**Electric push-pull cylinders, two sizes**

**Who and why**
- A builder of packaging and assembly machines wants servo electric cylinders in place of air cylinders, so that each station can stop anywhere in its stroke.
- A mid-priced product: cost matters, but a stopped line costs more.
- 600 of each size a year.

**Performance (small / large)**
- Working stroke 200 / 300 mm, fixed by the slides they push
- Continuous thrust 350 / 1,000 N; short peaks 1,000 / 3,000 N
- Speed 150 / 200 mm/s
- Motor power 100 / 400 W, from the buyer's 220 V AC servo drives
- Stops within 0.2 mm of a programmed point
- Side load at the rod's tip 8 / 15 N
- One full cycle every 30 s, eight hours a day, lying, in dry dust

**Room (rod in, cables aside)**
- Small: 550 mm long, 55 mm wide, 70 mm high
- Large: 600 mm long, 75 mm wide, 160 mm high
- Both together under 9 kg

**Must fit**
- Cradles for 44 / 52 mm square bodies
- Front plates: four M5 screws on a 32.5 / 38 mm square, 32 / 40 mm pilot
- Rod fittings: M10x1.25 / M12x1.25 male, tightened to 25 / 45 N m with a spanner on the fitting only
- Large: rear clevis with four M6 screws on 42 x 26 mm
- Small: also the buyer's spare 100 W motors (30 mm pilot, four M4 on a 46 mm circle, 8 x 25 mm shaft)

**Control and care**
- Both ends of travel signalled to 24 V inputs; a cut wire must read as an end
- Greased from outside, at most every three months

**Maker**
- A small machining shop. Simple dies are affordable, moulds are not. One fitter builds each unit with hand tools.

## Design

**1. What the loads ask of screw and motor**

At 3,000 rpm the motors give 100 / 314 = 0.32 N m and 400 / 314 = 1.27 N m, and three times that at peak.

- Speed sets the smallest lead: 150 / 50 = 3 mm and 200 / 50 = 4 mm a turn.
- Thrust sets the largest, at 85 % efficiency: 2π x 0.32 x 0.85 / 350 N = 4.9 mm, and 2π x 1.27 x 0.85 / 1,000 N = 6.8 mm.

I take leads of 4 and 5 mm. They give 200 and 250 mm/s. Thrust is 427 N for the small unit, rated 420 N, and 1,357 N before belt losses for the large one, rated 1,200 N.

A trapezoidal screw is cheaper, but at about 40 % efficiency the large one would push only 640 N. So both get rolled C7 ball screws, 12 x 4 and 16 x 5. A ball screw doesn't lock, and these motors have no brake. That suits cylinders that work lying; a hanging load would fall when power goes.

**2. One motor behind the barrel, one above it**

- **Small:** the motor sits in line, joined by a jaw coupling. The unit is 484 mm long. With the motor above a 44 mm barrel it would stand at least 22 + 46 + 24 + 13 = 105 mm high, against 70 allowed.
- **Large:** in line, barrel, front end, rear block, motor and shaft alone make 463 + 35 + 96 + 30 = 624 mm, against 600. Folded forward over the barrel, the motor brings it to 538 mm.

The folded drive is a 15 mm wide HTD 5M belt on two 20-tooth pulleys. A stock 235 mm belt sets the centres: (235 - 100) / 2 = 67.5 mm. The motor then clears the barrel by 67.5 - 30 - 26 = 11.5 mm.

**3. Keeping the belt tight without an idler**

The motor slides ±1 mm in slots of the belt case, clamped against a tapped steel plate inside. An eccentric key set in a hole under the plate's tongue lifts it to about 100 N a span. One screw in the tongue holds that setting while the motor's screws are tightened.

At 3,000 N thrust the screw needs 2.8 N m, or 176 N at the 15.9 mm pitch radius. The two spans share 200 N, so the slack one keeps about 12 N. Set below 88 N a span it would go loose, so the fitter must measure the tension. At the full 3,600 N the difference is about 212 N and the slack span goes loose. Tooth jump there must be tested, or the drive's current limited.

**4. A barrel that is also the guide and the switch rail**

A round tube with tie rods would need added rails for switches and wouldn't sit in the square cradles. One extruded 6063 profile per size carries the bore, key groove, screw ports and T-slots. At 600 a year the large size uses 246 m, enough to justify a simple die. Bore and groove are finished to size afterwards.

Aluminium is needed for mass. The two barrels weigh about 2.1 kg; steel would add some 4 kg and break the 9 kg limit.

**5. Taking thrust at the rear**

Two angular contact bearings sit in each rear block: 8 x 22 x 7 or 12 x 32 x 10 mm. A threaded gland clamps the outer rings, a locknut the inner ones. Pushing loads the block's shoulder, pulling loads the gland.

With the front face bolted down, 3,600 N puts 900 N on each M5 front bolt, 63 MPa on 14.2 mm², of which only a part adds to its preload. These bolts have threaded heads, so the machine's M5 screws go straight into them.

**6. Steadying a long screw inside a hollow rod**

The large screw reaches about 400 mm beyond its bearings. At 3,000 rpm an end left free could whip. An acetal ring therefore floats on the screw's tip and runs in the rod's bore. A steel stop keeps it on.

**7. Stopping the rod from turning**

The rod is a plain round chromed C45 tube, so that wiper and bush see no flats. The piston holds the torque instead. A bronze shoe in the piston runs on a 5 x 5 mm steel key in the barrel.

- Each shoe flank has 26 x 2 = 52 mm².
- Tightening a fitting to 45 N m gives 45 / 0.018 = 2,500 N, or 48 MPa. The small unit at 25 N m sees 34 MPa.
- At rated thrust the pressure is just over 1 MPa.

Undoing a stuck fitting relies on thread locker in the rod's joints.

**8. Side load, dirt and ends of travel**

At full stroke, 20 N on the large rod's tip acts 346 mm ahead of the bush. The rear wear band is 90 mm behind it, so the band takes 77 N and the bush 97 N. That is about 0.2 MPa on either, where acetal and PTFE-lined bronze bear 10 MPa and more, but the rod still isn't a guide.

A wiper closes the front, and a sintered breather lets air in and out. Normally closed switches in the T-slots see a magnet on the piston, so a cut lead reads as an end. They open 1.5 mm past the stroke. Nitrile bumpers meet the piston or nut at 5 mm. They suit homing and slow overruns, not a full-speed crash. Whether the drive can stop the buyer's load in the 3.5 mm between switch and bumper must be worked out.

**9. How the shop makes them**

- **Blocks, glands, pistons:** 6061, turned and milled.
- **Belt case and cover:** 6061, milled from plate. A casting would need its own tooling, and still machining on its fits and joint faces.
- **Pulleys:** lengths of toothed aluminium bar, so no teeth are cut.
- **Motor plate, pulley flanges:** laser-cut.
- **Bumpers:** nitrile sheet, cut on a steel-rule die.
- **Bought:** motors, screws, bearings, locknuts, bushes, seals, coupling, belt, switches.

The product ends at the motors' plugs and the plugs of the switch leads. These leads run back in the T-slots under soft clips.

**10. Order of assembly**

1. Put the bearings in the rear block and screw in the gland with its seal and bumper.
2. On the bench, build piston, magnet, bands and shoe onto the ball nut; add ring, stop, rod and tip.
3. Pass the screw through the bearings; fit the locknut and its grub screw.
4. Screw the key into the barrel, slide the barrel over the piston and bolt it up. Tapers lead the bands in.
5. Fit the front block over the rod.
6. Small: fit coupling, housing and motor; clamp the motor's hub last, through a slot in the housing.
7. Large: fit screw pulley, case, plate and motor. Slide on the belt, add the outer flange, set the tension and close the cover.
8. Fit plugs and switches.

One fitter can do this with hand tools; a vice presses in bush, wiper and seal.

**Service:** a new belt needs the rear clevis (if fitted), the cover and one pulley flange off, and the motor let down in its slots. For grease, the rod is run to half stroke, a plug is taken out of the barrel's side and a needle nozzle enters there.

**11. Check against the brief**

- Stroke 200 / 300 mm: met, with 5 mm spare at each end.
- Continuous thrust: met by calculation, 420 / 1,200 N.
- Peak thrust: 1,260 / 3,600 N by calculation; the belt's hold is to be tested.
- Speed: met, 200 / 250 mm/s.
- Cycle of 30 s: met, out and back take 2.0 / 2.4 s plus ramps.
- Power and supply: met, 100 / 400 W at 220 V.
- Stopping within 0.2 mm: to be tested. C7 allows about 0.05 mm lead error in 300 mm; nut and belt play come on top.
- Side load: met by calculation, rated 10 / 20 N.
- Small envelope: met, 484 x 48.5 x 61 mm.
- Large envelope: met, 538 x 68 x 143 mm with the motor at the top of its slots.
- Mass: about 7.9 kg by estimate, to be weighed.
- Front plates, rod threads, spare motor: met.
- Clevis: its holes fit, but up to 3,600 N of pull goes through the 7 mm cover and eight M3 screws. Both must be calculated before release.
- Cradles: the bodies fit. The buyer must be asked whether there is room for the grease plug, which stands 2.5 mm out of one side, and for the small unit's 48 mm motor and housing, 2 mm proud all round. The front faces are not ISO 15552 faces, so standard air-cylinder flanges won't fit.
- Fitting torque: met at the shoe, 34 / 48 MPa against some 130 MPa yield for phosphor bronze. Not shown for the key: its tilt and pressure in the 2 mm deep groove must be worked out, and its hold and the thread locker are to be tested.
- End signals: met.
- Greasing: planned every 100 km or six months. The large unit runs 0.6 m x 960 = 576 m a day and takes about 174 working days to reach 100 km, so both limits lie beyond three months. Grease life is to be tested.
- Dry dust: to be tested.
- Cost: not costed; to be priced before release.

design.py (build123d, millimetres) builds the pieces and their assembly, and ends with product, the parts list, where each made piece names the folder of its shop programs. Its other words: bodies: what moves as one, the first standing still; joins: how the copies of a body hold; joints: a tree, each at 0 in the pose drawn; stops: copies that meet at the end of a range; couples: gears, screws, belts and cables; cables: drawn only; order: each copy with the way it comes from, and how far; show: about six seconds of the product at work; stands: false if it is held, hung or bolted down; mounted: what a wall, door or bench holds; carries: the load of its use; yearly: how many are made in a year; spec: the ratings, loads, sizes and flows of such a product; drives: what moves each axis; tools: tool points with their payload. Part 1 of 2:

FILE: design.py
"""Two rod-type servo electric cylinders: a 44 mm inline one and a 52 mm folded one.

Every piece is built about its own Z axis. In a cylinder's frame Z runs forward along the rod
from the barrel's rear face, Y is up and X points to the far side.
"""

from math import atan, cos, degrees, pi, radians, sin, sqrt
from types import SimpleNamespace as Sizes

from build123d import *


# ---- Servo motors
MOTOR_100 = Sizes(
    watts=100, grams=(330, 120), screw_long=12, frame=48, corner=2, flange=5, length=68, cap=56, flat=30, core=47, bolt_circle=57,  # wider than a 40 frame, which its housing also takes
    pilot=30, pilot_high=2.5, shaft=8, shaft_long=25, key=None,  # pilot and shaft of the standard 100 W servo face
    nozzle=10, nozzle_long=6.5, cable=4.5,
    power=Sizes(wide=20, long=13, high=10, corner=2, x=0, z=-42, ear_at=0, ear_long=7, nozzle_at=5.5, screw=12),
    encoder=Sizes(wide=16, long=7, high=12, corner=1, x=-8, ear_at=0, ear_long=7, nozzle_at=5.5, screw=12))
MOTOR_400 = Sizes(
    watts=400, grams=(850, 300), screw_long=20, frame=60, corner=3, flange=7, length=96, cap=78, flat=38, core=62, bolt_circle=70,
    pilot=50, pilot_high=3, shaft=14, shaft_long=30, key=(5, 14, 3),  # 60 frame servo face, DIN 6885 key
    nozzle=12, nozzle_long=5, cable=6,
    power=Sizes(wide=26, long=20, high=13, corner=3, x=0, z=-60, ear_at=4, ear_long=12, nozzle_at=10, screw=12),
    encoder=Sizes(wide=22, long=11, high=17, corner=1, x=-10, ear_at=0, ear_long=7, nozzle_at=11.5, screw=16))
MOTOR_RPM, OVERLOAD = 3000, 3
SEAM, PLUG_LID = 0.5, 8
SOCKET, PLUG_SCREW_DEEP = (8, 5, 4), 4

# ---- The two sizes of cylinder
SMALL_BUMPER, MIDDLE_BUMPER, LARGE_BUMPER = (21, 14), (26, 21), (33, 26)  # seat and bore
INLINE = Sizes(
    name="Inline", motor=MOTOR_100, stroke=200, thrust=420, side_load=10,
    width=44, corner=3.5, length=310, slot_at=7.5, groove_at=15,
    bolt_square=32.5,
    front=15, boss=32, boss_high=8, rear=33, rod=20, stand_out=20, key_angle=180, key_screws=2,
    tip_thread=10, tip_deep=20,  # female M10x1.25, the rod thread size of ISO 15552 size 32
    bore=32, rod_bore=14, rod_thread=18, tip_stub=16,
    screw=12, lead=4, nut=22, journal=8, drive_end=6, drive_long=8.5,
    bearing=(8, 22, 7), bearing_name="708A", bearing_front=-0.5, shoulder=18.5, collar=5, collars=1,
    locknut=(16, 14, 6.5), thread_out=0.5, gland_thread=26, seal=18, bush=(23, 20), wiper=26,
    magnet_seat=25, stop=(13, 11), rear_bumper=SMALL_BUMPER, front_bumper=MIDDLE_BUMPER)
FOLDED = Sizes(
    name="Folded", motor=MOTOR_400, stroke=300, thrust=1200, side_load=20,
    width=52, corner=4, length=410, slot_at=8.5, groove_at=17.5,
    bolt_square=38,
    front=18, boss=40, boss_high=10, rear=35, rod=25, stand_out=25, key_angle=270, key_screws=3,
    tip_thread=12, tip_deep=22,  # female M12x1.25, the rod thread size of ISO 15552 size 40
    bore=40, rod_bore=18, rod_thread=22, tip_stub=20,
    screw=16, lead=5, nut=28, journal=12, drive_end=10, drive_long=19,
    bearing=(12, 32, 10), bearing_name="7201B", bearing_front=-10, shoulder=27, collar=7, collars=2,
    locknut=(22, 19, 8), thread_out=1, gland_thread=36, seal=24, bush=(28, 25), wiper=32,
    magnet_seat=32, stop=(17, 14), rear_bumper=MIDDLE_BUMPER, front_bumper=LARGE_BUMPER)
INLINE_AT, INLINE_YAW = (110, -128), 3.5

# ---- Fits and edges
LEAD_IN, EDGE = 0.5, 0.3
PILOT_PLAY, RUN_PLAY = 0.04, 0.2
ROD_PLAY, COLLAR_PLAY = 0.06, 0.05  # the rod's before chrome
FINE, TIP_PITCH, RELIEF = 1, 1.25, 2  # thread pitches and the width of a thread's relief
THREAD_UNDER, THREAD_OVER = 1.4, 0.4  # how far the reliefs lie from a fine thread's diameter
COARSE = {2: 0.4, 2.5: 0.45, 3: 0.5, 4: 0.7, 5: 0.8, 6: 1}
CLEARANCE = {2: 2.2, 2.5: 2.7, 3: 3.4, 4: 4.5, 5: 5.5}
CAP_HEAD = {2.5: (4.5, 2), 3: (5.5, 2.5), 4: (7, 3), 5: (8.5, 4)}
BUTTON_HEAD, PAN_HEAD = (5.7, 1.65), (4, 1.6)  # M3 and M2
GRUB, GRUB_LONG, LOCK_GRUB_LONG = 3, 4, 3
LOCKNUT_NOSE = 1

# ---- Barrel
SLOT_MOUTH, SLOT_WIDE, SLOT_LIP, SLOT_DEEP = 5.1, 6.5, 1.2, 4.7  # T-slot for cylinder switches
GROOVE_DEEP = 1.5
BOLT, BOLT_TAP_DEEP = 5, 19
SPIGOT, MOUTH_STEP, MOUTH_DEEP, MOUTH_TAPER = 8, 1, 8.5, 2  # the taper leads the bands into the bore
KEY_WIDE, KEY_HIGH, KEY_SUNK, KEY_PLAY, KEY_NOSE = 5, 5, 2, 0.02, 1
KEY_SCREW, KEY_SCREW_LONG, KEY_SCREW_IN, KEY_SPOT, KEY_SPOT_DEEP = 3, 6, 12, 6.2, 2
BREATHER, BREATHER_LONG, BREATHER_IN = 5, 5, 15

# ---- Grease
# Nut, screw, key and bore are filled with NLGI 2 lithium grease. Every 100 km or six months the rod is run to half stroke, the plug in the
# barrel's far side is taken out, and a needle nozzle is set in the piston's cone: most of the grease goes into the nut, the rest to key and shoe.
PORT, PORT_PLUG_LONG, PORT_PLUG_HEAD = 5, 4, (8, 2.5)
GREASE_AT, GREASE_WAY, GREASE_CONE, GREASE_BLEED, GREASE_GROOVE = 20, 2, 4, 1.2, (3, 0.8)

# ---- End blocks
SLEEVE_HEAD, SLEEVE_LONG, SLEEVE_THREAD = 8, 11, 7
SLEEVE_SPOT, SLEEVE_SPOT_DEEP, CAP_SPOT, CAP_SPOT_DEEP = 8.5, 11.5, 9, 5.5
FRONT_BOLT, REAR_BOLT = 20, 40
NOTCH_DEEP = 5.5
WIPER_HIGH, SEAL_HIGH, SEAL_SEAT = 4, 3, 3.5
BUMPER, BUMPER_SUNK, SPARE = 4, 2, 5
GLAND_FLOOR, GLAND_THREAD_FROM, GLAND_SLOT = -1, 1.5, (3, 1.5)
REAR_PILOT, RECESS_DEEP, REAR_SPIGOT, SHOULDER_THICK, ACCESS = 34, 2, 3, 3, 4

# ---- Piston, rod and screw
PISTON, PISTON_PLAY, NUT_LONG, NUT_NOSE = 80, 1.2, 30, 10
BAND_AT, BAND_WIDE, BAND_THICK, BAND_GAP = (6, 62), 10, 1.5, 7
BAND_PLAY = 0.08  # in the sized bore: the rear band bears before the rod can cock in its bush
MAGNET_SEAT, MAGNET_LONG, MAGNET_PLAY = 6, 5, 2
KEYWAY, KEYWAY_UNDER, SHOE_UNDER = 6, 0.8, 0.6  # the room under the key
SHOE_AT, SHOE_LONG, SHOE_WIDE, SHOE_HIGH, SHOE_FLOOR, SHOE_PLAY = 46, 30, 9, 4, 2, 0.04
SHOE_FLANK, SHOE_FLARE = 26, 0.7
PISTON_GRUB_AT = 26
ROD_PILOT, ROD_THREAD_LONG, TIP_STUB_LONG = 14, 24, 22
ROD_LEAD_IN = 1  # the length of the taper that leads the rod into bush and wiper
VENT, VENT_AHEAD = 3, 2.5  # the vents also take the pin spanner that tightens the rod
TIP_HEAD, TIP_CHAMFER = 1.5, 1
TIP_LONG, TIP_KEY, TIP_KEY_DEEP, TIP_BORE_DEEP = 38, 6, 4, 27
RING_IN, RING_LONG, RING_SEAT, RING_PLAY, RING_FLUTE = 30, 10, 8, 0.1, 3
STOP_THREAD, STOP_LONG, STOP_FLATS_HIGH = 6, 8, 3
PAD = (2.4, 1)

# ---- Inline drive
NECK_LONG, MOUNT_FLANGE, HOUSING_BORE = 20, 10, 22
TOOL_SLOT, TOOL_SLOT_ENDS = 5, (-1, 6)
HOUSING_SCREW, HOUSING_SCREW_LONG, HOUSING_CIRCLE, HOUSING_ANGLE = 3, 35, 28, 35
HOUSING_SPOT, HOUSING_SPOT_DEEP, HOUSING_THROAT, PILOT_DEEP, HOUSING_TAP_DEEP = 6, 6.5, 24, 3, 11
COUPLING, HUB_LONG, JAW_GAP, SPIDER_HUB, SPIDER_BORE = 20, 8.5, 8, 11, 7
CLAMP_SCREW, CLAMP_SCREW_LONG, CLAMP_AT = 2.5, 8, 6.5
MOTOR_SCREW = 4
STOCK_CIRCLE, STOCK_TAP_DEEP = 46, 6  # with the 30 pilot, the standard 40 frame face: any maker's 100 W servo bolts on

# ---- Folded drive
CENTRES, CASE_WIDE, CASE_TOP, CASE_SHOULDER, CASE_CORNER = 67.5, 68, 102.5, 34.5, 4.5
CASE_DEEP, COVER_THICK, CASE_BEVEL, BEVEL_TIP = 33, 7, 2, 0.5
CASE_FLOOR, CASE_SLOT, CASE_LOBE, CASE_POCKET, CASE_BOSS, CASE_FILLET = 6, 37, 9.5, 59, 7, 4.5
TENSION_TRAVEL, CASE_SCREW_LONG = 1, 12
COVER_SCREW, COVER_SCREW_LONG, COVER_SPOT, COVER_SPOT_DEEP, COVER_TAP_DEEP = 3, 12, 6, 3.3, 10
COVER_SCREWS = [(x * side, y) for x, y in ((22, 0), (22, 30), (30, CENTRES)) for side in (1, -1)] + [(0, -22), (0, 98.5)]
DOWEL, DOWEL_LONG, DOWEL_DEEP, DOWEL_IN_COVER, DOWEL_PLAY, DOWELS = 3, 8, 5, 3.5, 0.05, [(22, 6.5), (-22, 6.5)]
REAR_MOUNT, REAR_MOUNT_THREAD = (42, 26), 6
PLATE, PLATE_THICK, PLATE_HOLE, PLATE_WAIST, PLATE_CORNER = 58, 4, 38, 50, 4.5
TONGUE_WIDE, TONGUE_END, TONGUE_CORNER, PLATE_SCREW, PLATE_SCREW_LONG, PLATE_SCREW_AT = 14, 25, 2, 4, 10, 32.5  # heights over the screw's axis
SETTING_HOLE, SETTING_AT = 4, 21  # takes the pilot of an eccentric key, which lifts the tongue to tension the belt
TEETH, BELT_PITCH, PITCH_RISE, TOOTH_GAP, GAP_DEEP = 20, 5, 0.57, 3.2, 2.16  # HTD 5M
BELT_WIDE, BELT_BACK, BELT_TOOTH = 15, 1.7, 3
PULLEY_LONG, FLANGE, FLANGE_THICK = 19, 36, 1
FLANGE_SCREW, FLANGE_SCREW_LONG, FLANGE_CIRCLE, FLANGE_TAP_DEEP = 3, 6, 20, 6.5
SCREW_KEY = (3, 12, 1.8)  # DIN 6885: width, length, depth in the shaft

# ---- Switches
SWITCH_LONG, SWITCH_WIDE, SWITCH_GRUB, LEAD, PLUG, PLUG_LONG = 24, 6.2, 2.5, 2.5, 9, 30
SWITCH_BEYOND = 4.5  # a switch sees the magnet 3 mm off its middle: it is open from 1.5 to 7.5 past the stroke, and a bumper is flat at 7
CLIP_LONG, CLIP_BARB, LEADS_LEAVE = 8, 0.4, (60, 50)

# ---- Sizes that follow from these
PISTON_AT = SPIGOT + BUMPER - BUMPER_SUNK + SPARE
ROD_AT = PISTON_AT + PISTON - ROD_PILOT - ROD_THREAD_LONG
VENT_AT = ROD_THREAD_LONG + ROD_PILOT + VENT_AHEAD
MAGNET_AT = PISTON_AT + PISTON - MAGNET_SEAT
PITCH_R = TEETH * BELT_PITCH / (2 * pi)
PULLEY_R = PITCH_R - PITCH_RISE
GAP_R = PULLEY_R - GAP_DEEP + TOOTH_GAP / 2
BELT_TEETH = round(TEETH + 2 * CENTRES / BELT_PITCH)
HOUSING_LONG = RECESS_DEEP + NECK_LONG + MOUNT_FLANGE
HOUSING_SCREWS = [(i * HOUSING_CIRCLE / 2 * cos(radians(HOUSING_ANGLE)), j * HOUSING_CIRCLE / 2 * sin(radians(HOUSING_ANGLE))) for i in (1, -1) for j in (1, -1)]


def corners(wide, high=None, y=0):
    """Four places on a rectangle."""
    return [(i * wide / 2, y + j * (high or wide) / 2) for i, j in ((1, 1), (-1, 1), (-1, -1), (1, -1))]


for s in (INLINE, FOLDED):
    s.bolts = corners(s.bolt_square)
    s.motor.bolts = corners(s.motor.bolt_circle / sqrt(2))
    s.motor.encoder.z = s.motor.encoder.long / 2 - s.motor.length
    s.motor.plugs = {"power": s.motor.power, "encoder": s.motor.encoder}
    s.mouth = s.bore + MOUTH_STEP
    s.key_back = s.bore / 2 + KEY_SUNK
    s.key_face = s.key_back - KEY_HIGH
    s.key_holes = [KEY_SCREW_IN + k * (s.length - 2 * KEY_SCREW_IN) / (s.key_screws - 1) for k in range(s.key_screws)]
    s.nose = s.front + s.boss_high
    s.tip_at = s.length + s.nose + s.stand_out
    s.rod_long = s.tip_at - TIP_HEAD - ROD_AT
    s.band_root = s.bore - 2 * BAND_THICK
    s.port_at = PISTON_AT + GREASE_AT + s.stroke / 2
    s.bearing_back = s.bearing_front - 2 * s.bearing[2]
    s.locknut_at = s.bearing_back - (s.collars - 1) * s.collar - s.locknut[2]
    s.locknut_body = s.locknut[2] - LOCKNUT_NOSE
    s.drive_shoulder = s.locknut_at - s.thread_out
    s.screw_end = s.drive_shoulder - s.drive_long
    s.ring_at = s.length - RING_IN
    s.stop_at = s.ring_at + RING_LONG + RUN_PLAY
    s.grub_at = s.locknut_at + s.locknut_body / 2

HOUSING_AT = RECESS_DEEP - INLINE.rear - HOUSING_LONG
MOTOR_HUB_AT = INLINE.screw_end - JAW_GAP - HUB_LONG
SCREW_HUB_AT = INLINE.screw_end + HUB_LONG
TOOL_SLOT_AT = MOTOR_HUB_AT + HUB_LONG / 2 - HOUSING_AT
HUB_ACCESS_AT = SCREW_HUB_AT - HUB_LONG / 2
STOCK_BOLTS = corners(STOCK_CIRCLE / sqrt(2))
FLANGES_APART = PULLEY_LONG - 2 * FLANGE_THICK
FLANGE_SCREWS = [(FLANGE_CIRCLE / 2 * cos(radians(a)), FLANGE_CIRCLE / 2 * sin(radians(a))) for a in (60, 180, 300)]
CASE_AT = -FOLDED.rear - CASE_DEEP
PLATE_AT = -FOLDED.rear - CASE_FLOOR - PLATE_THICK
PULLEY_MIDDLE = FOLDED.screw_end + PULLEY_LONG / 2


# ---------------------------------------------------------------- features
def boss(d, z0, z1, at=((0, 0),), mode=Mode.ADD):
    """A round step from z0 to z1, at each place."""
    with Locations(*[(x, y, (z0 + z1) / 2) for x, y in at]):
        Cylinder(d / 2, abs(z1 - z0), mode=mode)


def bore(d, z0, z1, at=((0, 0),)):
    boss(d, z0, z1, at, Mode.SUBTRACT)


def tapped(d, face, deep, at):
    """Blind coarse threads, drilled three pitches deeper; deep is negative going down."""
    bore(d, face, face + deep, at)
    bore(d - COARSE[d], face, face + deep + 3 * COARSE[d] * deep / abs(deep), at)


def cross_hole(d, angle, z, r0, r1, aside=0):
    """A hole square to the axis, from radius r0 to r1."""
    with Locations(Rot(0, 0, angle) * Pos((r0 + r1) / 2, aside, z) * Rot(0, 90, 0)):
        Cylinder(d / 2, r1 - r0, mode=Mode.SUBTRACT)


def slab(x0, x1, y0, y1, z0, z1, mode=Mode.ADD):
    with Locations(((x0 + x1) / 2, (y0 + y1) / 2, (z0 + z1) / 2)):
        Box(abs(x1 - x0), abs(y1 - y0), abs(z1 - z0), mode=mode)


def rims(piece, *spots):
    """The round edges with these (diameter, z)."""
    circles = piece.edges().filter_by(GeomType.CIRCLE)
    return [e for e in circles if any(abs(2 * e.radius - d) < 1e-3 and abs(e.arc_center.Z - z) < 1e-3 and abs(e.normal().Z) > 0.99 for d, z in spots)]


def hex_socket(across, z0, z1):
    with BuildSketch(Plane.XY.offset(z0)) as socket:
        RegularPolygon(across / 2, 6, major_radius=False)
    return extrude(socket.sketch, amount=z1 - z0, mode=Mode.PRIVATE)


def key_seat(key, shaft, z):
    """The round-ended seat of a parallel key, on +X."""
    wide, long, deep = key
    with BuildSketch(Plane.YZ.offset(shaft / 2 - deep)) as seat:
        with Locations((0, z)):
            SlotOverall(long, wide, rotation=90)
    return seat.sketch


# ---------------------------------------------------------------- barrel and blocks
def barrel_section(s, stock=0):
    """The extruded profile: bore, key groove, four screw ports, four T-slots and eight flutes; stock is left in bore and groove."""
    half = s.width / 2
    with BuildSketch() as section:
        RectangleRounded(s.width, s.width, s.corner)
        with PolarLocations(half, 4):
            with Locations((0, s.groove_at), (0, -s.groove_at)):
                RegularPolygon(GROOVE_DEEP, 4, mode=Mode.SUBTRACT)
        flutes = [v for v in section.vertices() if abs(min(abs(v.X), abs(v.Y)) - s.groove_at) < GROOVE_DEEP + 0.01]
        fillet([v for v in flutes if max(abs(v.X), abs(v.Y)) < half - 0.1], 0.5)
        fillet([v for v in section.vertices() if abs(abs(min(abs(v.X), abs(v.Y)) - s.groove_at) - GROOVE_DEEP) < 0.01], 2)
        with Locations(*corners(s.width - SLOT_LIP - SLOT_DEEP, 2 * s.slot_at)):
            RectangleRounded(SLOT_DEEP - SLOT_LIP, SLOT_WIDE, 0.5, mode=Mode.SUBTRACT)
        with Locations(*corners(s.width, 2 * s.slot_at)):
            Rectangle(4 * SLOT_LIP, SLOT_MOUTH, mode=Mode.SUBTRACT)
        fillet([v for v in section.vertices() if abs(abs(v.X) - half) < 0.01 and abs(abs(abs(v.Y) - s.slot_at) - SLOT_MOUTH / 2) < 0.01], 0.4)
        Circle(s.bore / 2 - stock, mode=Mode.SUBTRACT)  # sized to H8
        with PolarLocations(s.key_back - KEY_HIGH / 2 - stock, 1, s.key_angle):
            Rectangle(KEY_HIGH, KEY_WIDE + KEY_PLAY - 2 * stock, mode=Mode.SUBTRACT)  # sized with the bore
        with Locations(*s.bolts):
            Circle((BOLT - COARSE[BOLT]) / 2, mode=Mode.SUBTRACT)
    return section.sketch


def make_barrel(s):
    half = s.width / 2
    with BuildPart() as barrel:
        extrude(barrel_section(s), amount=s.length)
        for face, way in ((0, 1), (s.length, -1)):
            bore(s.mouth, face, face + way * MOUTH_DEEP)
            bore(BOLT, face, face + way * BOLT_TAP_DEEP, s.bolts)
            with Locations(Pos(0, 0, face) * Rot(90 - 90 * way, 0, 0)):
                Cone(s.mouth / 2 + EDGE, s.mouth / 2, EDGE, align=(Align.CENTER, Align.CENTER, Align.MIN), mode=Mode.SUBTRACT)
                with Locations((0, 0, MOUTH_DEEP)):
                    Cone(s.mouth / 2, s.bore / 2, MOUTH_TAPER, align=(Align.CENTER, Align.CENTER, Align.MIN), mode=Mode.SUBTRACT)
        for z in s.key_holes:
            cross_hole(CLEARANCE[KEY_SCREW], s.key_angle, z, s.key_face, half)
            cross_hole(KEY_SPOT, s.key_angle, z, half - KEY_SPOT_DEEP, half)
        cross_hole(BREATHER, 0, s.length - BREATHER_IN, s.key_face, half)
        cross_hole(PORT, 0, s.port_at, s.key_face, half)  # the grease port
    return barrel.part


def make_key(s):
    """The anti-rotation key, ground on its flanks and pointed to find the shoe; its back is at x = 0."""
    with BuildPart() as key:
        slab(-KEY_HIGH, 0, -KEY_WIDE / 2, KEY_WIDE / 2, MOUTH_DEEP, s.length - MOUTH_DEEP)
        chamfer(key.edges().filter_by(Axis.X), KEY_NOSE)
        for z in s.key_holes:
            cross_hole(KEY_SCREW, 0, z, -KEY_HIGH, 0)
    return key.part


def block_section(s, notched=False):
    with BuildSketch() as section:
        RectangleRounded(s.width, s.width, s.corner)
        if notched:
            with Locations(*corners(s.width, 2 * s.slot_at)):
                SlotOverall(2 * NOTCH_DEEP, SLOT_WIDE, mode=Mode.SUBTRACT)
    return section.sketch


def make_front_block(s):
    spigot, bush_from = s.mouth - PILOT_PLAY, BUMPER_SUNK - SPIGOT
    with BuildPart() as block:
        extrude(block_section(s, notched=True), amount=s.front)
        boss(s.boss, s.front, s.nose)
        boss(spigot, -SPIGOT, 0)
        bore(s.rod + 1, -SPIGOT, s.nose)
        bore(s.front_bumper[0], -SPIGOT, bush_from)
        bore(s.bush[0], bush_from, bush_from + s.bush[1])
        bore(s.wiper, s.nose - WIPER_HIGH, s.nose)
        chamfer(rims(block, (s.boss, s.nose), (spigot, -SPIGOT), (s.wiper, s.nose), (s.bush[0], bush_from)), LEAD_IN)
        bore(CLEARANCE[BOLT], 0, s.front, s.bolts)
        bore(SLEEVE_SPOT, s.front - SLEEVE_SPOT_DEEP, s.front, s.bolts)
    return block.part


def bearing_block(s):
    """What both rear blocks share: spigot, gland thread, bearing seat and bolt holes."""
    spigot = s.mouth - PILOT_PLAY
    with BuildPart() as block:
        extrude(block_section(s), amount=-s.rear)
        boss(spigot, 0, SPIGOT)
        bore(s.shoulder, -s.rear, 0)
        bore(s.bearing[1], s.bearing_back, 0)
        bore(s.gland_thread, GLAND_FLOOR, SPIGOT)
        bore(s.gland_thread + THREAD_OVER, GLAND_FLOOR, GLAND_FLOOR + RELIEF)
        chamfer(rims(block, (spigot, SPIGOT), (s.bearing[1], GLAND_FLOOR)), LEAD_IN)
        bore(CLEARANCE[BOLT], -s.rear, 0, s.bolts)
    return block.part


def make_inline_rear_block():
    s, floor = INLINE, RECESS_DEEP - INLINE.rear
    with BuildPart() as block:
        add(bearing_block(s))
        bore(HOUSING_BORE, -s.rear, s.bearing_back - SHOULDER_THICK)
        bore(REAR_PILOT, -s.rear, floor)
        chamfer(rims(block, (REAR_PILOT, -s.rear)), EDGE)
        bore(CAP_SPOT, -s.rear, CAP_SPOT_DEEP - s.rear, s.bolts)
        tapped(HOUSING_SCREW, floor, HOUSING_TAP_DEEP, HOUSING_SCREWS)
        cross_hole(ACCESS, 270, s.grub_at, 0, s.width / 2)  # to the locknut's grub screw
        cross_hole(ACCESS, 270, HUB_ACCESS_AT, 0, s.width / 2, CLAMP_AT)  # to the clamp screw of the screw's hub
    return block.part


def make_folded_rear_block():
    s, spigot, end = FOLDED, REAR_PILOT - PILOT_PLAY, -FOLDED.rear - REAR_SPIGOT
    with BuildPart() as block:
        add(bearing_block(s))
        boss(spigot, end, -s.rear)
        bore(s.shoulder, end, -s.rear)
        chamfer(rims(block, (spigot, end)), LEAD_IN)
        bore(SLEEVE_SPOT, -s.rear, SLEEVE_SPOT_DEEP - s.rear, s.bolts)
    return block.part


def make_gland(s):
    """Clamps the outer rings, and carries the lip seal and the rear bumper."""
    nose = s.bearing[1] - RUN_PLAY
    with BuildPart() as gland:
        boss(nose, s.bearing_front, GLAND_THREAD_FROM)
        boss(s.gland_thread, GLAND_THREAD_FROM, SPIGOT)
        bore(s.screw + 1, s.bearing_front, SPIGOT)
        bore(s.seal, s.bearing_front, s.bearing_front + SEAL_SEAT)
        bore(s.rear_bumper[0], SPIGOT - BUMPER_SUNK, SPIGOT)
        chamfer(rims(gland, (s.gland_thread, GLAND_THREAD_FROM), (s.gland_thread, SPIGOT)), THREAD_UNDER / 2)
        chamfer(rims(gland, (nose, s.bearing_front), (s.seal, s.bearing_front)), EDGE)
        slab(-s.bore / 2, s.bore / 2, -GLAND_SLOT[0] / 2, GLAND_SLOT[0] / 2, SPIGOT - GLAND_SLOT[1], SPIGOT, Mode.SUBTRACT)  # for a peg spanner
    return gland.part


def make_collar(s):
    with BuildPart() as collar:
        boss(s.screw, 0, s.collar)
        bore(s.journal + COLLAR_PLAY, 0, s.collar)
        chamfer(collar.edges().filter_by(GeomType.CIRCLE), EDGE)
    return collar.part


def make_bumper(size):
    with BuildPart() as bumper:
        boss(size[0] - 0.1, 0, BUMPER)
        bore(size[1], 0, BUMPER)
    return bumper.part


# ---------------------------------------------------------------- piston and rod
def make_piston(s):
    """Its keyway lies on +X, the ball nut's set screw on -X; its grease inlet faces the barrel's port."""
    outside, step = s.bore - PISTON_PLAY, PISTON - MAGNET_SEAT
    with BuildPart() as piston:
        boss(outside, 0, step)
        boss(s.magnet_seat, step, PISTON)
        bore(s.rod_thread, 0, PISTON)
        bore(s.nut, 0, NUT_LONG)
        bore(s.rod, PISTON - ROD_PILOT, PISTON)
        chamfer(rims(piston, (outside, 0), (outside, step), (s.nut, 0)), LEAD_IN)
        chamfer(rims(piston, (s.magnet_seat, PISTON), (s.rod, PISTON)), EDGE)
        for z in BAND_AT:
            with BuildSketch(Plane.XZ):
                with Locations((s.band_root / 2, z)):
                    Rectangle(2 * BAND_THICK, BAND_WIDE, align=Align.MIN)
            revolve(axis=Axis.Z, mode=Mode.SUBTRACT)
        slab(s.key_face - KEYWAY_UNDER, s.bore, -KEYWAY / 2, KEYWAY / 2, 0, PISTON, Mode.SUBTRACT)
        with BuildSketch(Plane.YZ.offset(s.key_face - SHOE_FLOOR)):
            with Locations((0, SHOE_AT)):
                SlotOverall(SHOE_LONG, SHOE_WIDE, rotation=90)
        extrude(amount=2 * SHOE_HIGH, mode=Mode.SUBTRACT)
        cross_hole(GRUB, 180, PISTON_GRUB_AT, 0, s.bore / 2)
        cross_hole(GREASE_WAY, -s.key_angle, GREASE_AT, 0, s.bore / 2)
        with Locations(Rot(0, 0, -s.key_angle) * Pos(outside / 2, 0, GREASE_AT) * Rot(0, -90, 0)):
            Cone(GREASE_CONE / 2, 0, GREASE_CONE / 2, align=(Align.CENTER, Align.CENTER, Align.MIN), mode=Mode.SUBTRACT)
        cross_hole(GREASE_BLEED, 0, GREASE_AT, 0, s.bore / 2)  # from the nut's groove to the key
    return piston.part


def make_wear_band(s):
    with BuildPart() as band:
        boss(s.bore - BAND_PLAY, 0.1, BAND_WIDE - 0.1)
        bore(s.band_root, 0, BAND_WIDE)
        chamfer(rims(band, (s.bore - BAND_PLAY, 0.1), (s.bore - BAND_PLAY, BAND_WIDE - 0.1)), EDGE)
        slab(0, s.bore, -BAND_GAP / 2, BAND_GAP / 2, 0, BAND_WIDE, Mode.SUBTRACT)  # split at the key
    return band.part


def shoe_flank():
    """One side of the shoe's slot, flared at both ends."""
    half = (KEY_WIDE + SHOE_PLAY) / 2
    return [(-SHOE_LONG / 2, half + SHOE_FLARE), (-SHOE_FLANK / 2, half), (SHOE_FLANK / 2, half), (SHOE_LONG / 2, half + SHOE_FLARE)]


def make_guide_shoe():
    """Greased bronze, 52 mm2 a flank. It takes the screw's torque to the key (1.1 MPa at 1200 N), and that of a fitting tightened in the rod (53 MPa at 50 N m)."""
    with BuildPart() as shoe:
        with BuildSketch():
            SlotOverall(SHOE_LONG - SHOE_PLAY, SHOE_WIDE - SHOE_PLAY)
        extrude(amount=SHOE_HIGH)
        with BuildSketch(Plane.XY.offset(SHOE_FLOOR - SHOE_UNDER)):
            Polygon(*[(x, -y) for x, y in shoe_flank()], *shoe_flank()[::-1], align=None)
        extrude(amount=SHOE_HIGH, mode=Mode.SUBTRACT)
    return shoe.part


def make_rod(s):
    outside = s.rod - ROD_PLAY
    with BuildPart() as rod:
        boss(s.rod_thread, 0, ROD_THREAD_LONG - RELIEF)
        boss(s.rod_thread - THREAD_UNDER, 0, ROD_THREAD_LONG)
        boss(outside, ROD_THREAD_LONG, s.rod_long - ROD_LEAD_IN)
        with Locations((0, 0, s.rod_long)):
            Cone(outside / 2, outside / 2 - EDGE, ROD_LEAD_IN, align=(Align.CENTER, Align.CENTER, Align.MAX))
        bore(s.rod_bore, 0, s.rod_long)
        bore(s.tip_stub, s.rod_long - TIP_STUB_LONG - RELIEF, s.rod_long)
        bore(s.tip_stub - FINE, s.rod_long - TIP_BORE_DEEP, s.rod_long)
        chamfer(rims(rod, (s.rod_thread, 0)), THREAD_UNDER / 2)
        chamfer(rims(rod, (s.rod_bore, 0), (outside, ROD_THREAD_LONG)), EDGE)
        cross_hole(VENT, 90, VENT_AT, -s.rod, s.rod)
    return rod.part


def make_rod_tip(s):
    """z = 0 is the shoulder that meets the rod."""
    outside, pilot, end = s.rod - ROD_PLAY, s.rod_bore - 2 * RUN_PLAY, TIP_HEAD - TIP_LONG
    drilled = TIP_HEAD - s.tip_deep - 3 * TIP_PITCH
    with BuildPart() as tip:
        boss(outside, 0, TIP_HEAD)
        boss(s.tip_stub - THREAD_UNDER, -RELIEF, 0)
        boss(s.tip_stub, -TIP_STUB_LONG, -RELIEF)
        boss(pilot, end, -TIP_STUB_LONG)
        chamfer(rims(tip, (outside, TIP_HEAD)), TIP_CHAMFER)
        chamfer(rims(tip, (s.tip_stub, -TIP_STUB_LONG)), THREAD_UNDER / 2)
        chamfer(rims(tip, (pilot, end)), LEAD_IN)
        bore(s.tip_thread, TIP_HEAD - s.tip_deep, TIP_HEAD)
        bore(s.tip_thread - TIP_PITCH, drilled, TIP_HEAD)
        chamfer(rims(tip, (s.tip_thread, TIP_HEAD)), EDGE)
        bore(TIP_KEY, drilled - TIP_KEY_DEEP - 3, drilled)
        add(hex_socket(TIP_KEY, drilled - TIP_KEY_DEEP, drilled), mode=Mode.SUBTRACT)  # for the key that tightens it
    return tip.part


def make_tip_ring(s):
    """Floats on the screw's tip, and steadies it in the rod's bore."""
    outside = s.rod_bore - 2 * RUN_PLAY
    with BuildPart() as ring:
        boss(outside, 0, RING_LONG)
        bore(RING_SEAT, 0, RING_LONG)
        chamfer(rims(ring, (outside, 0), (outside, RING_LONG)), LEAD_IN)
        with PolarLocations(s.rod_bore / 2, 3):
            Cylinder(RING_FLUTE / 2, 2 * RING_LONG, mode=Mode.SUBTRACT)  # air passages
    return ring.part


def make_end_stop(s):
    outside, flats = s.stop
    with BuildPart() as stop:
        boss(outside, 0, STOP_LONG)
        bore(STOP_THREAD, 0, STOP_LONG)
        chamfer(rims(stop, (outside, 0), (outside, STOP_LONG)), EDGE)
        for side in (1, -1):
            slab(side * flats / 2, side * outside, -outside, outside, STOP_LONG - STOP_FLATS_HIGH, STOP_LONG, Mode.SUBTRACT)
    return stop.part


# ---------------------------------------------------------------- inline drive
def make_coupling_housing():
    """z = 0 is the motor's face."""
    m, neck = MOTOR_100, REAR_PILOT - PILOT_PLAY
    with BuildPart() as housing:
        with BuildSketch():
            RectangleRounded(m.frame, m.frame, m.corner)
        extrude(amount=MOUNT_FLANGE)
        boss(neck, MOUNT_FLANGE, HOUSING_LONG)
        bore(HOUSING_BORE, 0, HOUSING_LONG)
        bore(m.pilot, 0, PILOT_DEEP)
        chamfer(rims(housing, (neck, HOUSING_LONG), (m.pilot, 0), (HOUSING_BORE, HOUSING_LONG)), LEAD_IN)
        bore(HOUSING_THROAT, 0, HOUSING_SPOT_DEEP)
        bore(HOUSING_SPOT, 0, HOUSING_SPOT_DEEP, HOUSING_SCREWS)
        bore(CLEARANCE[HOUSING_SCREW], 0, HOUSING_LONG, HOUSING_SCREWS)
        bore(MOTOR_SCREW, 0, MOUNT_FLANGE, m.bolts)
        tapped(MOTOR_SCREW, 0, STOCK_TAP_DEEP, STOCK_BOLTS)
        with BuildSketch(Plane.XZ):  # to the clamp screw of the motor's hub
            with Locations((sum(TOOL_SLOT_ENDS) / 2, TOOL_SLOT_AT)):
                SlotCenterToCenter(TOOL_SLOT_ENDS[1] - TOOL_SLOT_ENDS[0], TOOL_SLOT)
        extrude(amount=-REAR_PILOT, mode=Mode.SUBTRACT)
    return housing.part


def sector(r0, r1, middle, span):
    with BuildSketch() as piece:
        Polygon((0, 0), *[(2 * r1 * cos(radians(a)), 2 * r1 * sin(radians(a))) for a in (middle - span / 2, middle + span / 2)], align=None)
        Circle(r1, mode=Mode.INTERSECT)
        Circle(r0, mode=Mode.SUBTRACT)
    return piece.sketch


def make_coupling_hub(shaft):
    with BuildPart() as hub:
        boss(COUPLING, 0, HUB_LONG)
        for middle in (135, 315):
            extrude(sector(SPIDER_HUB / 2, COUPLING / 2, middle, 60), amount=HUB_LONG + JAW_GAP - 0.5)
        bore(shaft, 0, HUB_LONG)
        slab(0, COUPLING, -0.5, 0.5, 0, HUB_LONG, Mode.SUBTRACT)
        for d, y0, y1 in ((CLAMP_SCREW, -COUPLING, 0), (CLEARANCE[CLAMP_SCREW], 0, COUPLING), (5, CLAMP_SCREW, COUPLING)):
            cross_hole(d, 90, HUB_LONG / 2, y0, y1, -CLAMP_AT)
    return hub.part


def make_coupling_spider():
    with BuildPart() as spider:
        boss(SPIDER_HUB, 0, JAW_GAP)
        for middle in (0, 90, 180, 270):
            extrude(sector(4, COUPLING / 2, middle, 30), amount=JAW_GAP)
        bore(SPIDER_BORE, 0, JAW_GAP)
    return spider.part


# ---------------------------------------------------------------- folded drive
def case_outline():
    half = FOLDED.width / 2
    with BuildSketch() as outline:
        with Locations((0, -half)):
            RectangleRounded(FOLDED.width, CENTRES + half, FOLDED.corner, align=(Align.CENTER, Align.MIN))
        with Locations((0, CASE_SHOULDER)):
            RectangleRounded(CASE_WIDE, CASE_TOP - CASE_SHOULDER, CASE_CORNER, align=(Align.CENTER, Align.MIN))
        fillet([v for v in outline.vertices() if abs(v.Y - CASE_SHOULDER) < 0.01 and abs(abs(v.X) - half) < 0.01], 3.2)
    return outline.sketch


def case_room():
    """The pocket for belt, pulleys, motor plate and the four bolt heads."""
    with BuildSketch() as room:
        with Locations((0, -CASE_SLOT / 2)):
            Rectangle(CASE_SLOT, CENTRES + CASE_SLOT / 2, align=(Align.CENTER, Align.MIN))
        with Locations((0, CENTRES)):
            RectangleRounded(CASE_POCKET, CASE_POCKET + 2 * TENSION_TRAVEL, CASE_FILLET)
        for x, y in FOLDED.bolts:
            SlotCenterPoint((x / 2, y if y > 0 else y / 2), (x, y), CASE_LOBE)
        with Locations(*[p for p in COVER_SCREWS if p[1] >= CENTRES]):
            Circle(CASE_BOSS / 2, mode=Mode.SUBTRACT)
        fillet([v for v in room.vertices() if any(abs((Vector(v) - Vector(*p)).length - CASE_BOSS / 2) < 1e-4 for p in COVER_SCREWS if p[1] >= CENTRES)], CASE_FILLET)
    return room.sketch


def case_bevel():
    """The bevel round the motor's face; it runs out in a cone under each shoulder."""
    end = CASE_WIDE / 2 - CASE_CORNER
    with BuildPart() as head:
        with BuildSketch():
            with Locations((0, CASE_SHOULDER)):
                RectangleRounded(CASE_WIDE, CASE_TOP - CASE_SHOULDER, CASE_CORNER, align=(Align.CENTER, Align.MIN))
        extrude(amount=CASE_DEEP)
        chamfer(head.edges().group_by(Axis.Z)[-1], CASE_BEVEL)
    with BuildPart() as bevel:
        slab(-CASE_WIDE, CASE_WIDE, CASE_SHOULDER - 1, CASE_TOP + 1, CASE_DEEP - CASE_BEVEL, CASE_DEEP)
        slab(-end, end, 0, CENTRES, 0, CASE_DEEP, Mode.SUBTRACT)
        add(head.part, mode=Mode.SUBTRACT)
        with Locations(*[(side * end, CASE_SHOULDER - BEVEL_TIP, CASE_DEEP - CASE_BEVEL - BEVEL_TIP) for side in (1, -1)]):
            Cone(0, CASE_BEVEL + BEVEL_TIP + 1, CASE_BEVEL + BEVEL_TIP + 1, align=(Align.CENTER, Align.CENTER, Align.MIN))
    return bevel.part


def make_belt_case():
    """z = 0 is the open rear; the motor and the rear block meet the face at z = CASE_DEEP."""
    m = MOTOR_400
    with BuildPart() as case:
        extrude(case_outline(), amount=CASE_DEEP)
        add(case_bevel(), mode=Mode.SUBTRACT)
        extrude(case_room(), amount=CASE_DEEP - CASE_FLOOR, mode=Mode.SUBTRACT)
        bore(REAR_PILOT, 0, CASE_DEEP)
        chamfer(rims(case, (REAR_PILOT, CASE_DEEP)), EDGE)
        bore(CLEARANCE[BOLT], 0, CASE_DEEP, FOLDED.bolts)
        with BuildSketch():
            with Locations((0, CENTRES)):
                SlotCenterToCenter(2 * TENSION_TRAVEL, m.pilot + RUN_PLAY, rotation=90)
                with Locations(*m.bolts):
                    SlotCenterToCenter(2 * TENSION_TRAVEL, CLEARANCE[MOTOR_SCREW], rotation=90)
        extrude(amount=CASE_DEEP, mode=Mode.SUBTRACT)
        bore(PLATE_SCREW, 0, CASE_DEEP, [(0, PLATE_SCREW_AT)])
        bore(SETTING_HOLE, 0, CASE_DEEP, [(0, SETTING_AT)])
        tapped(COVER_SCREW, 0, COVER_TAP_DEEP, COVER_SCREWS)
        bore(DOWEL, 0, DOWEL_DEEP, DOWELS)
        bore(DOWEL - 0.2, 0, DOWEL_DEEP + 1, DOWELS)
    return case.part


def make_case_cover():
    with BuildPart() as cover:
        extrude(case_outline(), amount=COVER_THICK)
        bore(CLEARANCE[COVER_SCREW], 0, COVER_THICK, COVER_SCREWS)
        bore(COVER_SPOT, 0, COVER_SPOT_DEEP, COVER_SCREWS)
        bore(DOWEL + DOWEL_PLAY, COVER_THICK - DOWEL_IN_COVER, COVER_THICK, DOWELS)
        bore(DOWEL - 0.2, COVER_THICK - DOWEL_IN_COVER - 1, COVER_THICK, DOWELS)
        bore(REAR_MOUNT_THREAD, 0, COVER_THICK, corners(*REAR_MOUNT))  # for a rear clevis
    return cover.part


def plate_outline():
    with BuildSketch() as outline:
        RectangleRounded(PLATE, PLATE, PLATE_CORNER)
        with PolarLocations(PLATE_WAIST / 2 + PLATE / 2, 3, angular_range=270):
            Circle(PLATE / 2, mode=Mode.SUBTRACT)
        RectangleRounded(TONGUE_WIDE, CENTRES - TONGUE_END, TONGUE_CORNER, align=(Align.CENTER, Align.MAX))
        fillet([v for v in outline.vertices() if abs(v.Y + PLATE / 2) < 0.01 and abs(v.X) < TONGUE_WIDE], TONGUE_CORNER)
        Circle(PLATE_HOLE / 2, mode=Mode.SUBTRACT)
        add(tongue_slot(), mode=Mode.SUBTRACT)
    return outline.sketch


def tongue_slot():
    with BuildSketch() as slot:
        with Locations((0, PLATE_SCREW_AT - CENTRES)):
            SlotCenterToCenter(2 * TENSION_TRAVEL, CLEARANCE[PLATE_SCREW], rotation=90)
    return slot.sketch


def make_motor_plate():
    """Slides with the motor inside the case, and takes its four screws; the screw in its tongue keeps it there, and keeps the belt's setting."""
    with BuildPart() as plate:
        extrude(plate_outline(), amount=PLATE_THICK)
        bore(MOTOR_SCREW, 0, PLATE_THICK, MOTOR_400.bolts)
    return plate.part


def pulley_section():
    with BuildSketch() as section:
        Circle(PULLEY_R)
        with PolarLocations(GAP_R, TEETH):
            Circle(TOOTH_GAP / 2, mode=Mode.SUBTRACT)
            Rectangle(TOOTH_GAP, TOOTH_GAP, align=(Align.MIN, Align.CENTER), mode=Mode.SUBTRACT)
    return section.sketch


def hub_keyway(key, shaft):
    """How far a hub's keyway reaches from the axis."""
    return shaft / 2 - key[2] + key[0] + 0.3


def keyed_bore(pulley, key, shaft, face):
    bore(shaft, -PULLEY_LONG, PULLEY_LONG)
    chamfer(rims(pulley, (shaft, face), (shaft, -face)), EDGE)
    slab(0, hub_keyway(key, shaft), -key[0] / 2, key[0] / 2, -PULLEY_LONG, PULLEY_LONG, Mode.SUBTRACT)
    cross_hole(GRUB, 0, 0, 0, PULLEY_R)


def make_screw_pulley():
    with BuildPart() as pulley:
        extrude(pulley_section(), amount=PULLEY_LONG / 2, both=True)
        keyed_bore(pulley, SCREW_KEY, FOLDED.drive_end, PULLEY_LONG / 2)
    return pulley.part


def make_motor_pulley():
    face = FLANGES_APART / 2
    with BuildPart() as pulley:
        extrude(pulley_section(), amount=face, both=True)
        keyed_bore(pulley, MOTOR_400.key, MOTOR_400.shaft, face)
        bore(FLANGE_SCREW - COARSE[FLANGE_SCREW], -face, face, FLANGE_SCREWS)
        for side in (1, -1):
            bore(FLANGE_SCREW, side * face, side * (face - FLANGE_TAP_DEEP), FLANGE_SCREWS)
    return pulley.part


def flange_hole():
    """It centres on the motor's shaft and passes over the key."""
    key, shaft = MOTOR_400.key, MOTOR_400.shaft
    with BuildSketch() as hole:
        Circle(shaft / 2 + RUN_PLAY)
        RectangleRounded(hub_keyway(key, shaft) + LEAD_IN, key[0] + 2 * LEAD_IN, LEAD_IN, align=(Align.MIN, Align.CENTER))
    return hole.sketch


def make_pulley_flange():
    """Screwed on, so that the belt slides off once the outer one is removed."""
    with BuildPart() as flange:
        boss(FLANGE, 0, FLANGE_THICK)
        extrude(flange_hole(), amount=FLANGE_THICK, mode=Mode.SUBTRACT)
        bore(CLEARANCE[FLANGE_SCREW], 0, FLANGE_THICK, FLANGE_SCREWS)
    return flange.part


def make_belt():
    def tooth(run):
        """Where the tooth lies that is so far along the pitch line from the screw pulley's +X side."""
        lap = CENTRES + pi * PITCH_R
        side, run = (1, run) if run < lap else (-1, run - lap)
        turn = max(run - CENTRES, 0) / PITCH_R
        return side * GAP_R * cos(turn), CENTRES / 2 + side * (min(run, CENTRES) - CENTRES / 2 + GAP_R * sin(turn))

    with BuildPart() as belt:
        with BuildSketch():
            with Locations((0, CENTRES / 2)):
                SlotCenterToCenter(CENTRES, 2 * (PULLEY_R + BELT_BACK), rotation=90)
                SlotCenterToCenter(CENTRES, 2 * PULLEY_R, rotation=90, mode=Mode.SUBTRACT)
            with Locations(*[tooth(k * BELT_PITCH) for k in range(BELT_TEETH)]):
                Circle(BELT_TOOTH / 2)
        extrude(amount=BELT_WIDE / 2, both=True)
    return belt.part


# ---------------------------------------------------------------- servo motors (bought)
def motor_section(m, under=0):
    """Four flats with a flute between each two, for the fixing screws."""
    side = m.frame - 2 * under
    with BuildSketch() as section:
        Circle(m.core / 2 - under)
        Rectangle(side, side, mode=Mode.INTERSECT)
        RectangleRounded(side, m.flat - 2 * under, 1)
        RectangleRounded(m.flat - 2 * under, side, 1)
    return section.sketch


def plug_screws(p):
    """(x, z) of a plug's two screws, from its middle."""
    return [(side * (p.wide / 2 - 2.5), p.ear_at) for side in (1, -1)]


def make_motor_case(m):
    """z = 0 is the flange's face; the plugs stand on +Y."""
    half, tail = m.frame / 2, -m.length
    with BuildPart() as case:
        with BuildSketch():
            RectangleRounded(m.frame, m.frame, m.corner)
        extrude(amount=-m.flange)
        boss(m.pilot - PILOT_PLAY, 0, m.pilot_high)
        extrude(motor_section(m, SEAM), amount=-m.cap - SEAM)
        extrude(motor_section(m), amount=-m.cap)
        extrude(Pos(0, 0, tail) * motor_section(m), amount=m.length - m.cap - SEAM)
        bore(CLEARANCE[MOTOR_SCREW], -m.flange, 0, m.bolts)
        # Notches over the screws of the end shield and of the encoder cap, two of each on a diagonal, and the heads of the cap's screws
        for x, y in corners(m.frame - 4, m.flat - 4)[::2]:
            slab(x - 2.5, x + 2.5, y - 2.5, y + 2.5, -m.cap - 2, -m.cap + 2, Mode.SUBTRACT)
        for x, y in corners(m.flat - 5, m.frame - 6)[::2]:
            slab(x - 3.5, x + 3.5, y - 3.5, y + 3.5, tail, tail + 5, Mode.SUBTRACT)
            boss(PAN_HEAD[0], tail + 5 - PAN_HEAD[1], tail + 5, [(x, y)])
            add(Pos(x, y) * hex_socket(1.5, tail, tail + 4.5), mode=Mode.SUBTRACT)
        # The seam of the encoder's lid, and the vent beside it
        seam, lid = -m.frame / 12, m.frame / 6
        slab(-half, half, seam, seam + SEAM, tail, tail + SEAM, Mode.SUBTRACT)
        for side in (1, -1):
            slab(side * (half - SEAM), side * half, seam, seam + SEAM, tail, tail + lid, Mode.SUBTRACT)
            slab(side * (half - SEAM), side * half, seam, seam + lid, tail + lid, tail + lid + SEAM, Mode.SUBTRACT)
        foot, vent = -m.frame / 5, -m.frame / 4
        for rise in (lid / 2, lid):
            slab(-half, vent, seam + rise, seam + rise + SEAM, tail, tail + SEAM, Mode.SUBTRACT)
        with BuildSketch(Plane.XY.offset(tail)):
            Polygon((foot - SEAM, seam), (foot, seam), (vent, seam + lid + SEAM), (vent - SEAM, seam + lid + SEAM), align=None)
        extrude(amount=SEAM, mode=Mode.SUBTRACT)
        for p in m.plugs.values():
            slab(p.x - p.wide / 2, p.x + p.wide / 2, half - 8, half + 1, p.z - p.long / 2, p.z + p.long / 2)
            slab(p.x - SOCKET[0] / 2, p.x + SOCKET[0] / 2, half + 1 - SOCKET[2], half + 1, p.z - SOCKET[1] / 2, p.z + SOCKET[1] / 2, Mode.SUBTRACT)
            for x, z in plug_screws(p):
                cross_hole(2, 90, p.z + z, half - 5, half + 1, -p.x - x)
        bore(m.shaft + 0.1, 6 - m.cap, m.pilot_high)
        bore(m.frame / 2 + 1, 15 - m.cap, -15)  # the rotor's room
    return case.part


def make_motor_rotor(m):
    with BuildPart() as rotor:
        boss(m.shaft, 6.1 - m.cap, m.shaft_long)
        boss(m.frame / 2, 15.1 - m.cap, -15.1)
        chamfer(rims(rotor, (m.shaft, m.shaft_long)), LEAD_IN)
        if m.key:
            extrude(key_seat(m.key, m.shaft, m.shaft_long - PULLEY_LONG / 2), amount=m.key[0], mode=Mode.SUBTRACT)
    return rotor.part


def make_motor_plug(m, p):
    """An angled plug: it stands on y = 0, and its cable leaves toward +Z. The encoder's cable bends past the power plug."""
    ear, front, wide = p.screw - PLUG_SCREW_DEEP, p.long / 2, max(p.wide - 9, m.nozzle + 2)
    with BuildPart() as plug:
        with BuildSketch(Plane.XZ) as shell:
            Rectangle(wide, p.long)
            chamfer(shell.vertices().group_by(Axis.Y)[0], p.corner)
        extrude(amount=-p.high)
        chamfer(plug.edges().group_by(Axis.Y)[-1], 0.8)
        if p is m.power:
            with BuildSketch(Plane.XZ.offset(PLUG_LID - p.high)):  # the seam of its lid
                add(shell.sketch_local)
                offset(shell.sketch_local, -SEAM, mode=Mode.SUBTRACT)
            extrude(amount=SEAM, mode=Mode.SUBTRACT)
        with BuildSketch(Plane.XZ):
            with Locations((0, p.ear_at)):
                RectangleRounded(p.wide, p.ear_long, 1.5)
        extrude(amount=-ear)
        boss(m.nozzle + 0.5, front - 3, front + 1, [(0, p.nozzle_at)])
        bore(m.nozzle - 3, front - 3, front + 1, [(0, p.nozzle_at)])
        slab(0.1 - SOCKET[0] / 2, SOCKET[0] / 2 - 0.1, 0.5 - SOCKET[2], 0, 0.1 - SOCKET[1] / 2, SOCKET[1] / 2 - 0.1)
        for x, z in plug_screws(p):
            cross_hole(CLEARANCE[2], 90, z, 0, p.high, -x)
            cross_hole(4.4, 90, z, ear, 2 * p.high, -x)
    return plug.part


def make_plug_gland(m):
    with BuildPart() as gland:
        boss(m.nozzle, 0, m.nozzle_long)
        fillet(rims(gland, (m.nozzle, m.nozzle_long)), 1)
        boss(m.nozzle - 3, -3.5, 0)
        bore(m.cable, -3.5, m.nozzle_long)
    return gland.part


# ---------------------------------------------------------------- other bought parts
def make_ball_screw(s):
    """In the cylinder's frame; its ends come machined, and its track isn't drawn."""
    end = s.stop_at + STOP_LONG + 1
    with BuildPart() as screw:
        boss(s.drive_end, s.screw_end, s.drive_shoulder)
        boss(s.journal, s.drive_shoulder, s.bearing_front + s.collar)
        boss(s.screw, s.bearing_front + s.collar, s.ring_at)
        boss(RING_SEAT - RING_PLAY, s.ring_at, s.stop_at)
        boss(STOP_THREAD - THREAD_UNDER, s.stop_at, s.stop_at + RELIEF)
        boss(STOP_THREAD, s.stop_at + RELIEF, end)
        chamfer(rims(screw, (s.drive_end, s.screw_end), (STOP_THREAD, end)), LEAD_IN)
        chamfer(rims(screw, (s.journal, s.drive_shoulder)), EDGE)
        if s is FOLDED:
            extrude(key_seat(SCREW_KEY, s.drive_end, PULLEY_MIDDLE), amount=SCREW_KEY[0], mode=Mode.SUBTRACT)
    return screw.part


def make_ball_nut(s):
    """The body of a stock nut, ordered with a threaded nose in place of its flange. Its grease hole starts in a ring groove, so it may stand at any angle."""
    outside, (wide, deep) = s.nut - PILOT_PLAY, GREASE_GROOVE
    with BuildPart() as nut:
        boss(outside, 0, NUT_LONG)
        bore(outside, GREASE_AT - wide / 2, GREASE_AT + wide / 2)
        boss(outside - 2 * deep, 0, NUT_LONG)
        boss(s.rod_thread, NUT_LONG, NUT_LONG + NUT_NOSE)
        chamfer(rims(nut, (outside, NUT_LONG), (s.rod_thread, NUT_LONG + NUT_NOSE)), LEAD_IN)
        bore(s.screw + 0.1, 0, NUT_LONG + NUT_NOSE)
        bore(2.5, 0, 3, [(0, side * (s.nut + s.screw) / 4) for side in (1, -1)])  # for a pin spanner
        cross_hole(GREASE_WAY, 0, GREASE_AT, 0, s.nut)
    return nut.part


def make_ring(outside, inside, long, edge=0):
    """A bearing ring, a bush, a pad or a dowel."""
    with BuildPart() as ring:
        boss(outside, 0, long)
        if inside:
            bore(inside, 0, long)
        if edge:
            chamfer(rims(ring, (outside, 0), (outside, long)), edge)
    return ring.part


def race(s):
    """Where a bearing's inner ring ends."""
    return s.screw + 0.5

def make_lip_seal(shaft, outside, high):
    """A wiper or a shaft seal; its lip is at z = high."""
    with BuildPart() as seal:
        with BuildSketch(Plane.XZ):
            Polygon((shaft / 2 + 0.5, 0), (outside / 2, 0), (outside / 2, high), (outside / 2 - 1, high), (outside / 2 - 1.3, high / 2),
                    (shaft / 2 + 1.2, high / 2), (shaft / 2 + 0.6, high), (shaft / 2, high), (shaft / 2, high - 1), align=None)
        revolve(axis=Axis.Z)
    return seal.part


def make_locknut(s):
    outside, flats, long = s.locknut
    with BuildPart() as nut:
        boss(outside, 0, s.locknut_body)
        chamfer(nut.edges().filter_by(GeomType.CIRCLE), LEAD_IN)
        boss(s.screw, 0, long)  # its nose clears the outer ring
        bore(s.journal, 0, long)
        for side in (1, -1):
            slab(-outside, outside, side * flats / 2, side * outside, 0, long, Mode.SUBTRACT)
        cross_hole(GRUB, 0, s.locknut_body / 2, 0, outside)
    return nut.part


def make_magnet(s):
    with BuildPart() as magnet:
        boss(s.bore - MAGNET_PLAY, 0, MAGNET_LONG)
        bore(s.magnet_seat + 0.1, 0, MAGNET_LONG)
        slab(0, s.bore, -BAND_GAP / 2, BAND_GAP / 2, 0, MAGNET_LONG, Mode.SUBTRACT)
    return magnet.part


def make_breather():
    """A porous plug that sits flush."""
    with BuildPart() as breather:
        boss(BREATHER, -BREATHER_LONG, 0)
        chamfer(rims(breather, (BREATHER, -BREATHER_LONG)), LEAD_IN)
        add(hex_socket(BREATHER / 2, -BREATHER_LONG / 2, 0), mode=Mode.SUBTRACT)
    return breather.part


def make_grease_plug():
    head, high = PORT_PLUG_HEAD
    with BuildPart() as plug:
        boss(head, 0, high)
        boss(PORT, -PORT_PLUG_LONG, 0)
        chamfer(rims(plug, (head, high), (PORT, -PORT_PLUG_LONG)), LEAD_IN)
        add(hex_socket(PORT / 2, 0, high), mode=Mode.SUBTRACT)
    return plug.part


def make_switch():
    """x = 0 is the barrel's side; the grub screw jacks its wings against the slot's lips."""
    with BuildPart() as switch:
        slab(0.4 - SLOT_DEEP, -0.1, 0.2 - SLOT_MOUTH / 2, SLOT_MOUTH / 2 - 0.2, -SWITCH_LONG / 2, SWITCH_LONG / 2)
        with BuildSketch():
            with Locations((-SLOT_LIP, 0)):
                RectangleRounded(2, SWITCH_WIDE, 0.4, align=(Align.MAX, Align.CENTER))
        extrude(amount=SWITCH_LONG / 2, both=True)
        cross_hole(SWITCH_GRUB, 0, SWITCH_LONG / 3, -SLOT_DEEP, 0)
    return switch.part


def make_lead_clip():
    """Soft, and pushed into the slot over the lead; x = 0 is the barrel's side."""
    half = SLOT_MOUTH / 2
    with BuildPart() as clip:
        with BuildSketch():
            side = [(0, half), (-SLOT_LIP, half), (-SLOT_LIP, half + CLIP_BARB), (-SLOT_DEEP, half - CLIP_BARB)]
            Polygon(*side, *[(x, -y) for x, y in side[::-1]], align=None)
            with Locations((-SLOT_DEEP / 2, 0)):
                Circle(LEAD / 2, mode=Mode.SUBTRACT)
                Rectangle(SLOT_DEEP, LEAD - 1, align=(Align.MAX, Align.CENTER), mode=Mode.SUBTRACT)
        extrude(amount=CLIP_LONG)
    return clip.part


def make_switch_plug():
    with BuildPart() as plug:
        boss(PLUG, 0, PLUG_LONG - 8)
        boss(PLUG - 4, 0, PLUG_LONG)
        bore(PLUG - 3, 0, 6)
    return plug.part


def make_parallel_key(key):
    with BuildPart() as piece:
        extrude(key_seat(key, 2 * key[2], 0), amount=key[0])
    return piece.part


def make_cap_screw(d, long):
    head, across = CAP_HEAD[d]
    with BuildPart() as screw:
        boss(head, 0, d)
        boss(d, -long, 0)
        chamfer(rims(screw, (head, d), (d, -long)), d / 10)
        add(hex_socket(across, 0.45 * d, d), mode=Mode.SUBTRACT)
    return screw.part


def make_dome_screw(d, long, head, high):
    """A button head or a pan head screw."""
    with BuildPart() as screw:
        boss(head, 0, high)
        fillet(rims(screw, (head, high)), 0.8 * high)
        boss(d, -long, 0)
        add(hex_socket(2 * d / 3, high / 3, high), mode=Mode.SUBTRACT)
    return screw.part


def make_grub_screw(d, long=GRUB_LONG):
    with BuildPart() as screw:
        boss(d, -long, 0)
        chamfer(rims(screw, (d, -long)), 0.12 * d)
        add(hex_socket(d / 2, -d / 2, 0), mode=Mode.SUBTRACT)
    return screw.part


def make_sleeve_bolt(long):
    """A cylinder cover bolt: the thread in its head takes the mounting screw."""
    with BuildPart() as bolt:
        boss(SLEEVE_HEAD, 0, SLEEVE_LONG)
        boss(BOLT, -long, 0)
        chamfer(rims(bolt, (SLEEVE_HEAD, SLEEVE_LONG), (BOLT, -long)), LEAD_IN)
        bore(BOLT, SLEEVE_LONG - SLEEVE_THREAD, SLEEVE_LONG)
        add(hex_socket(4, 1.5, SLEEVE_LONG), mode=Mode.SUBTRACT)
    return bolt.part


# ---------------------------------------------------------------- places
INLINE_SPAN = INLINE.length + INLINE.front + INLINE.rear + NECK_LONG
INLINE_SLOPE = (MOTOR_100.frame - INLINE.width) / 2 / INLINE_SPAN
INLINE.frame = (Pos(*INLINE_AT, INLINE.width / 2 + INLINE_SLOPE * (INLINE.length + INLINE.front))
                * Rot(0, 0, INLINE_YAW) * Rot(0, degrees(atan(INLINE_SLOPE)), 0) * Plane.YZ.location)
FOLDED.frame = Pos(0, 0, FOLDED.width / 2) * Plane.YZ.location
INLINE.motor_at = INLINE.frame * Pos(0, 0, HOUSING_AT)
FOLDED.motor_at = FOLDED.frame * Pos(0, CENTRES, -FOLDED.rear) * Rot(0, 180, 0)
MOTOR_KEY_TURN = 90 + 180 / TEETH
FLIP = Rot(180, 0, 0)
UPRIGHT = Rot(-90, 0, 0)


def at(s, z=0, x=0, y=0, turn=0):
    return s.frame * Pos(x, y, z) * Rot(0, 0, turn)


def radial(s, angle, r, z, y=0):
    """A place at radius r whose Z points outward."""
    return at(s, z, y=y, turn=angle) * Pos(r, 0, 0) * Rot(0, 90, 0)


def point(s, z=0, x=0, y=0):
    return list(at(s, z, x, y).position)


def way(s, z=0, x=0, y=0):
    return list(at(s, z, x, y).position - s.frame.position)


def outward(s, angle):
    return way(s, 0, cos(radians(angle)), sin(radians(angle)))


def plug_place(s, p):
    return s.motor_at * Pos(p.x, s.motor.frame / 2 + 1, p.z)


def gland_places(s):
    return [plug_place(s, p) * Pos(0, p.nozzle_at, p.long / 2 + 1) for p in s.motor.plugs.values()]


def plug_screw_places(s, p):
    return [plug_place(s, p) * Pos(x, p.screw - PLUG_SCREW_DEEP, z) * UPRIGHT for x, z in plug_screws(p)]


def switch_spots(s):
    """(y, z) of the rear and the front switch, and x of each one's plug on the floor."""
    z = MAGNET_AT + MAGNET_LONG / 2
    return (s.slot_at, z - SWITCH_BEYOND, s.width / 2 + 22), (-s.slot_at, z + s.stroke + SWITCH_BEYOND, s.width / 2 + 11)


def switch_plug_place(s, x):
    spot = at(s, -10, x).position
    return Pos(spot.X, spot.Y, PLUG / 2) * Rot(0, 0, INLINE_YAW if s is INLINE else 0) * Plane.YZ.location


if __name__ == "__main__":
    I, F = INLINE, FOLDED
    both = (I, F)
    grub, shoe, switch, switch_plug = make_grub_screw(GRUB), make_guide_shoe(), make_switch(), make_switch_plug()
    key_screw, flange_screw = make_dome_screw(KEY_SCREW, KEY_SCREW_LONG, *BUTTON_HEAD), make_dome_screw(FLANGE_SCREW, FLANGE_SCREW_LONG, *BUTTON_HEAD)
    front_bolt, pad, breather, switch_grub = make_sleeve_bolt(FRONT_BOLT), make_ring(PAD[0], 0, PAD[1]), make_breather(), make_grub_screw(SWITCH_GRUB)
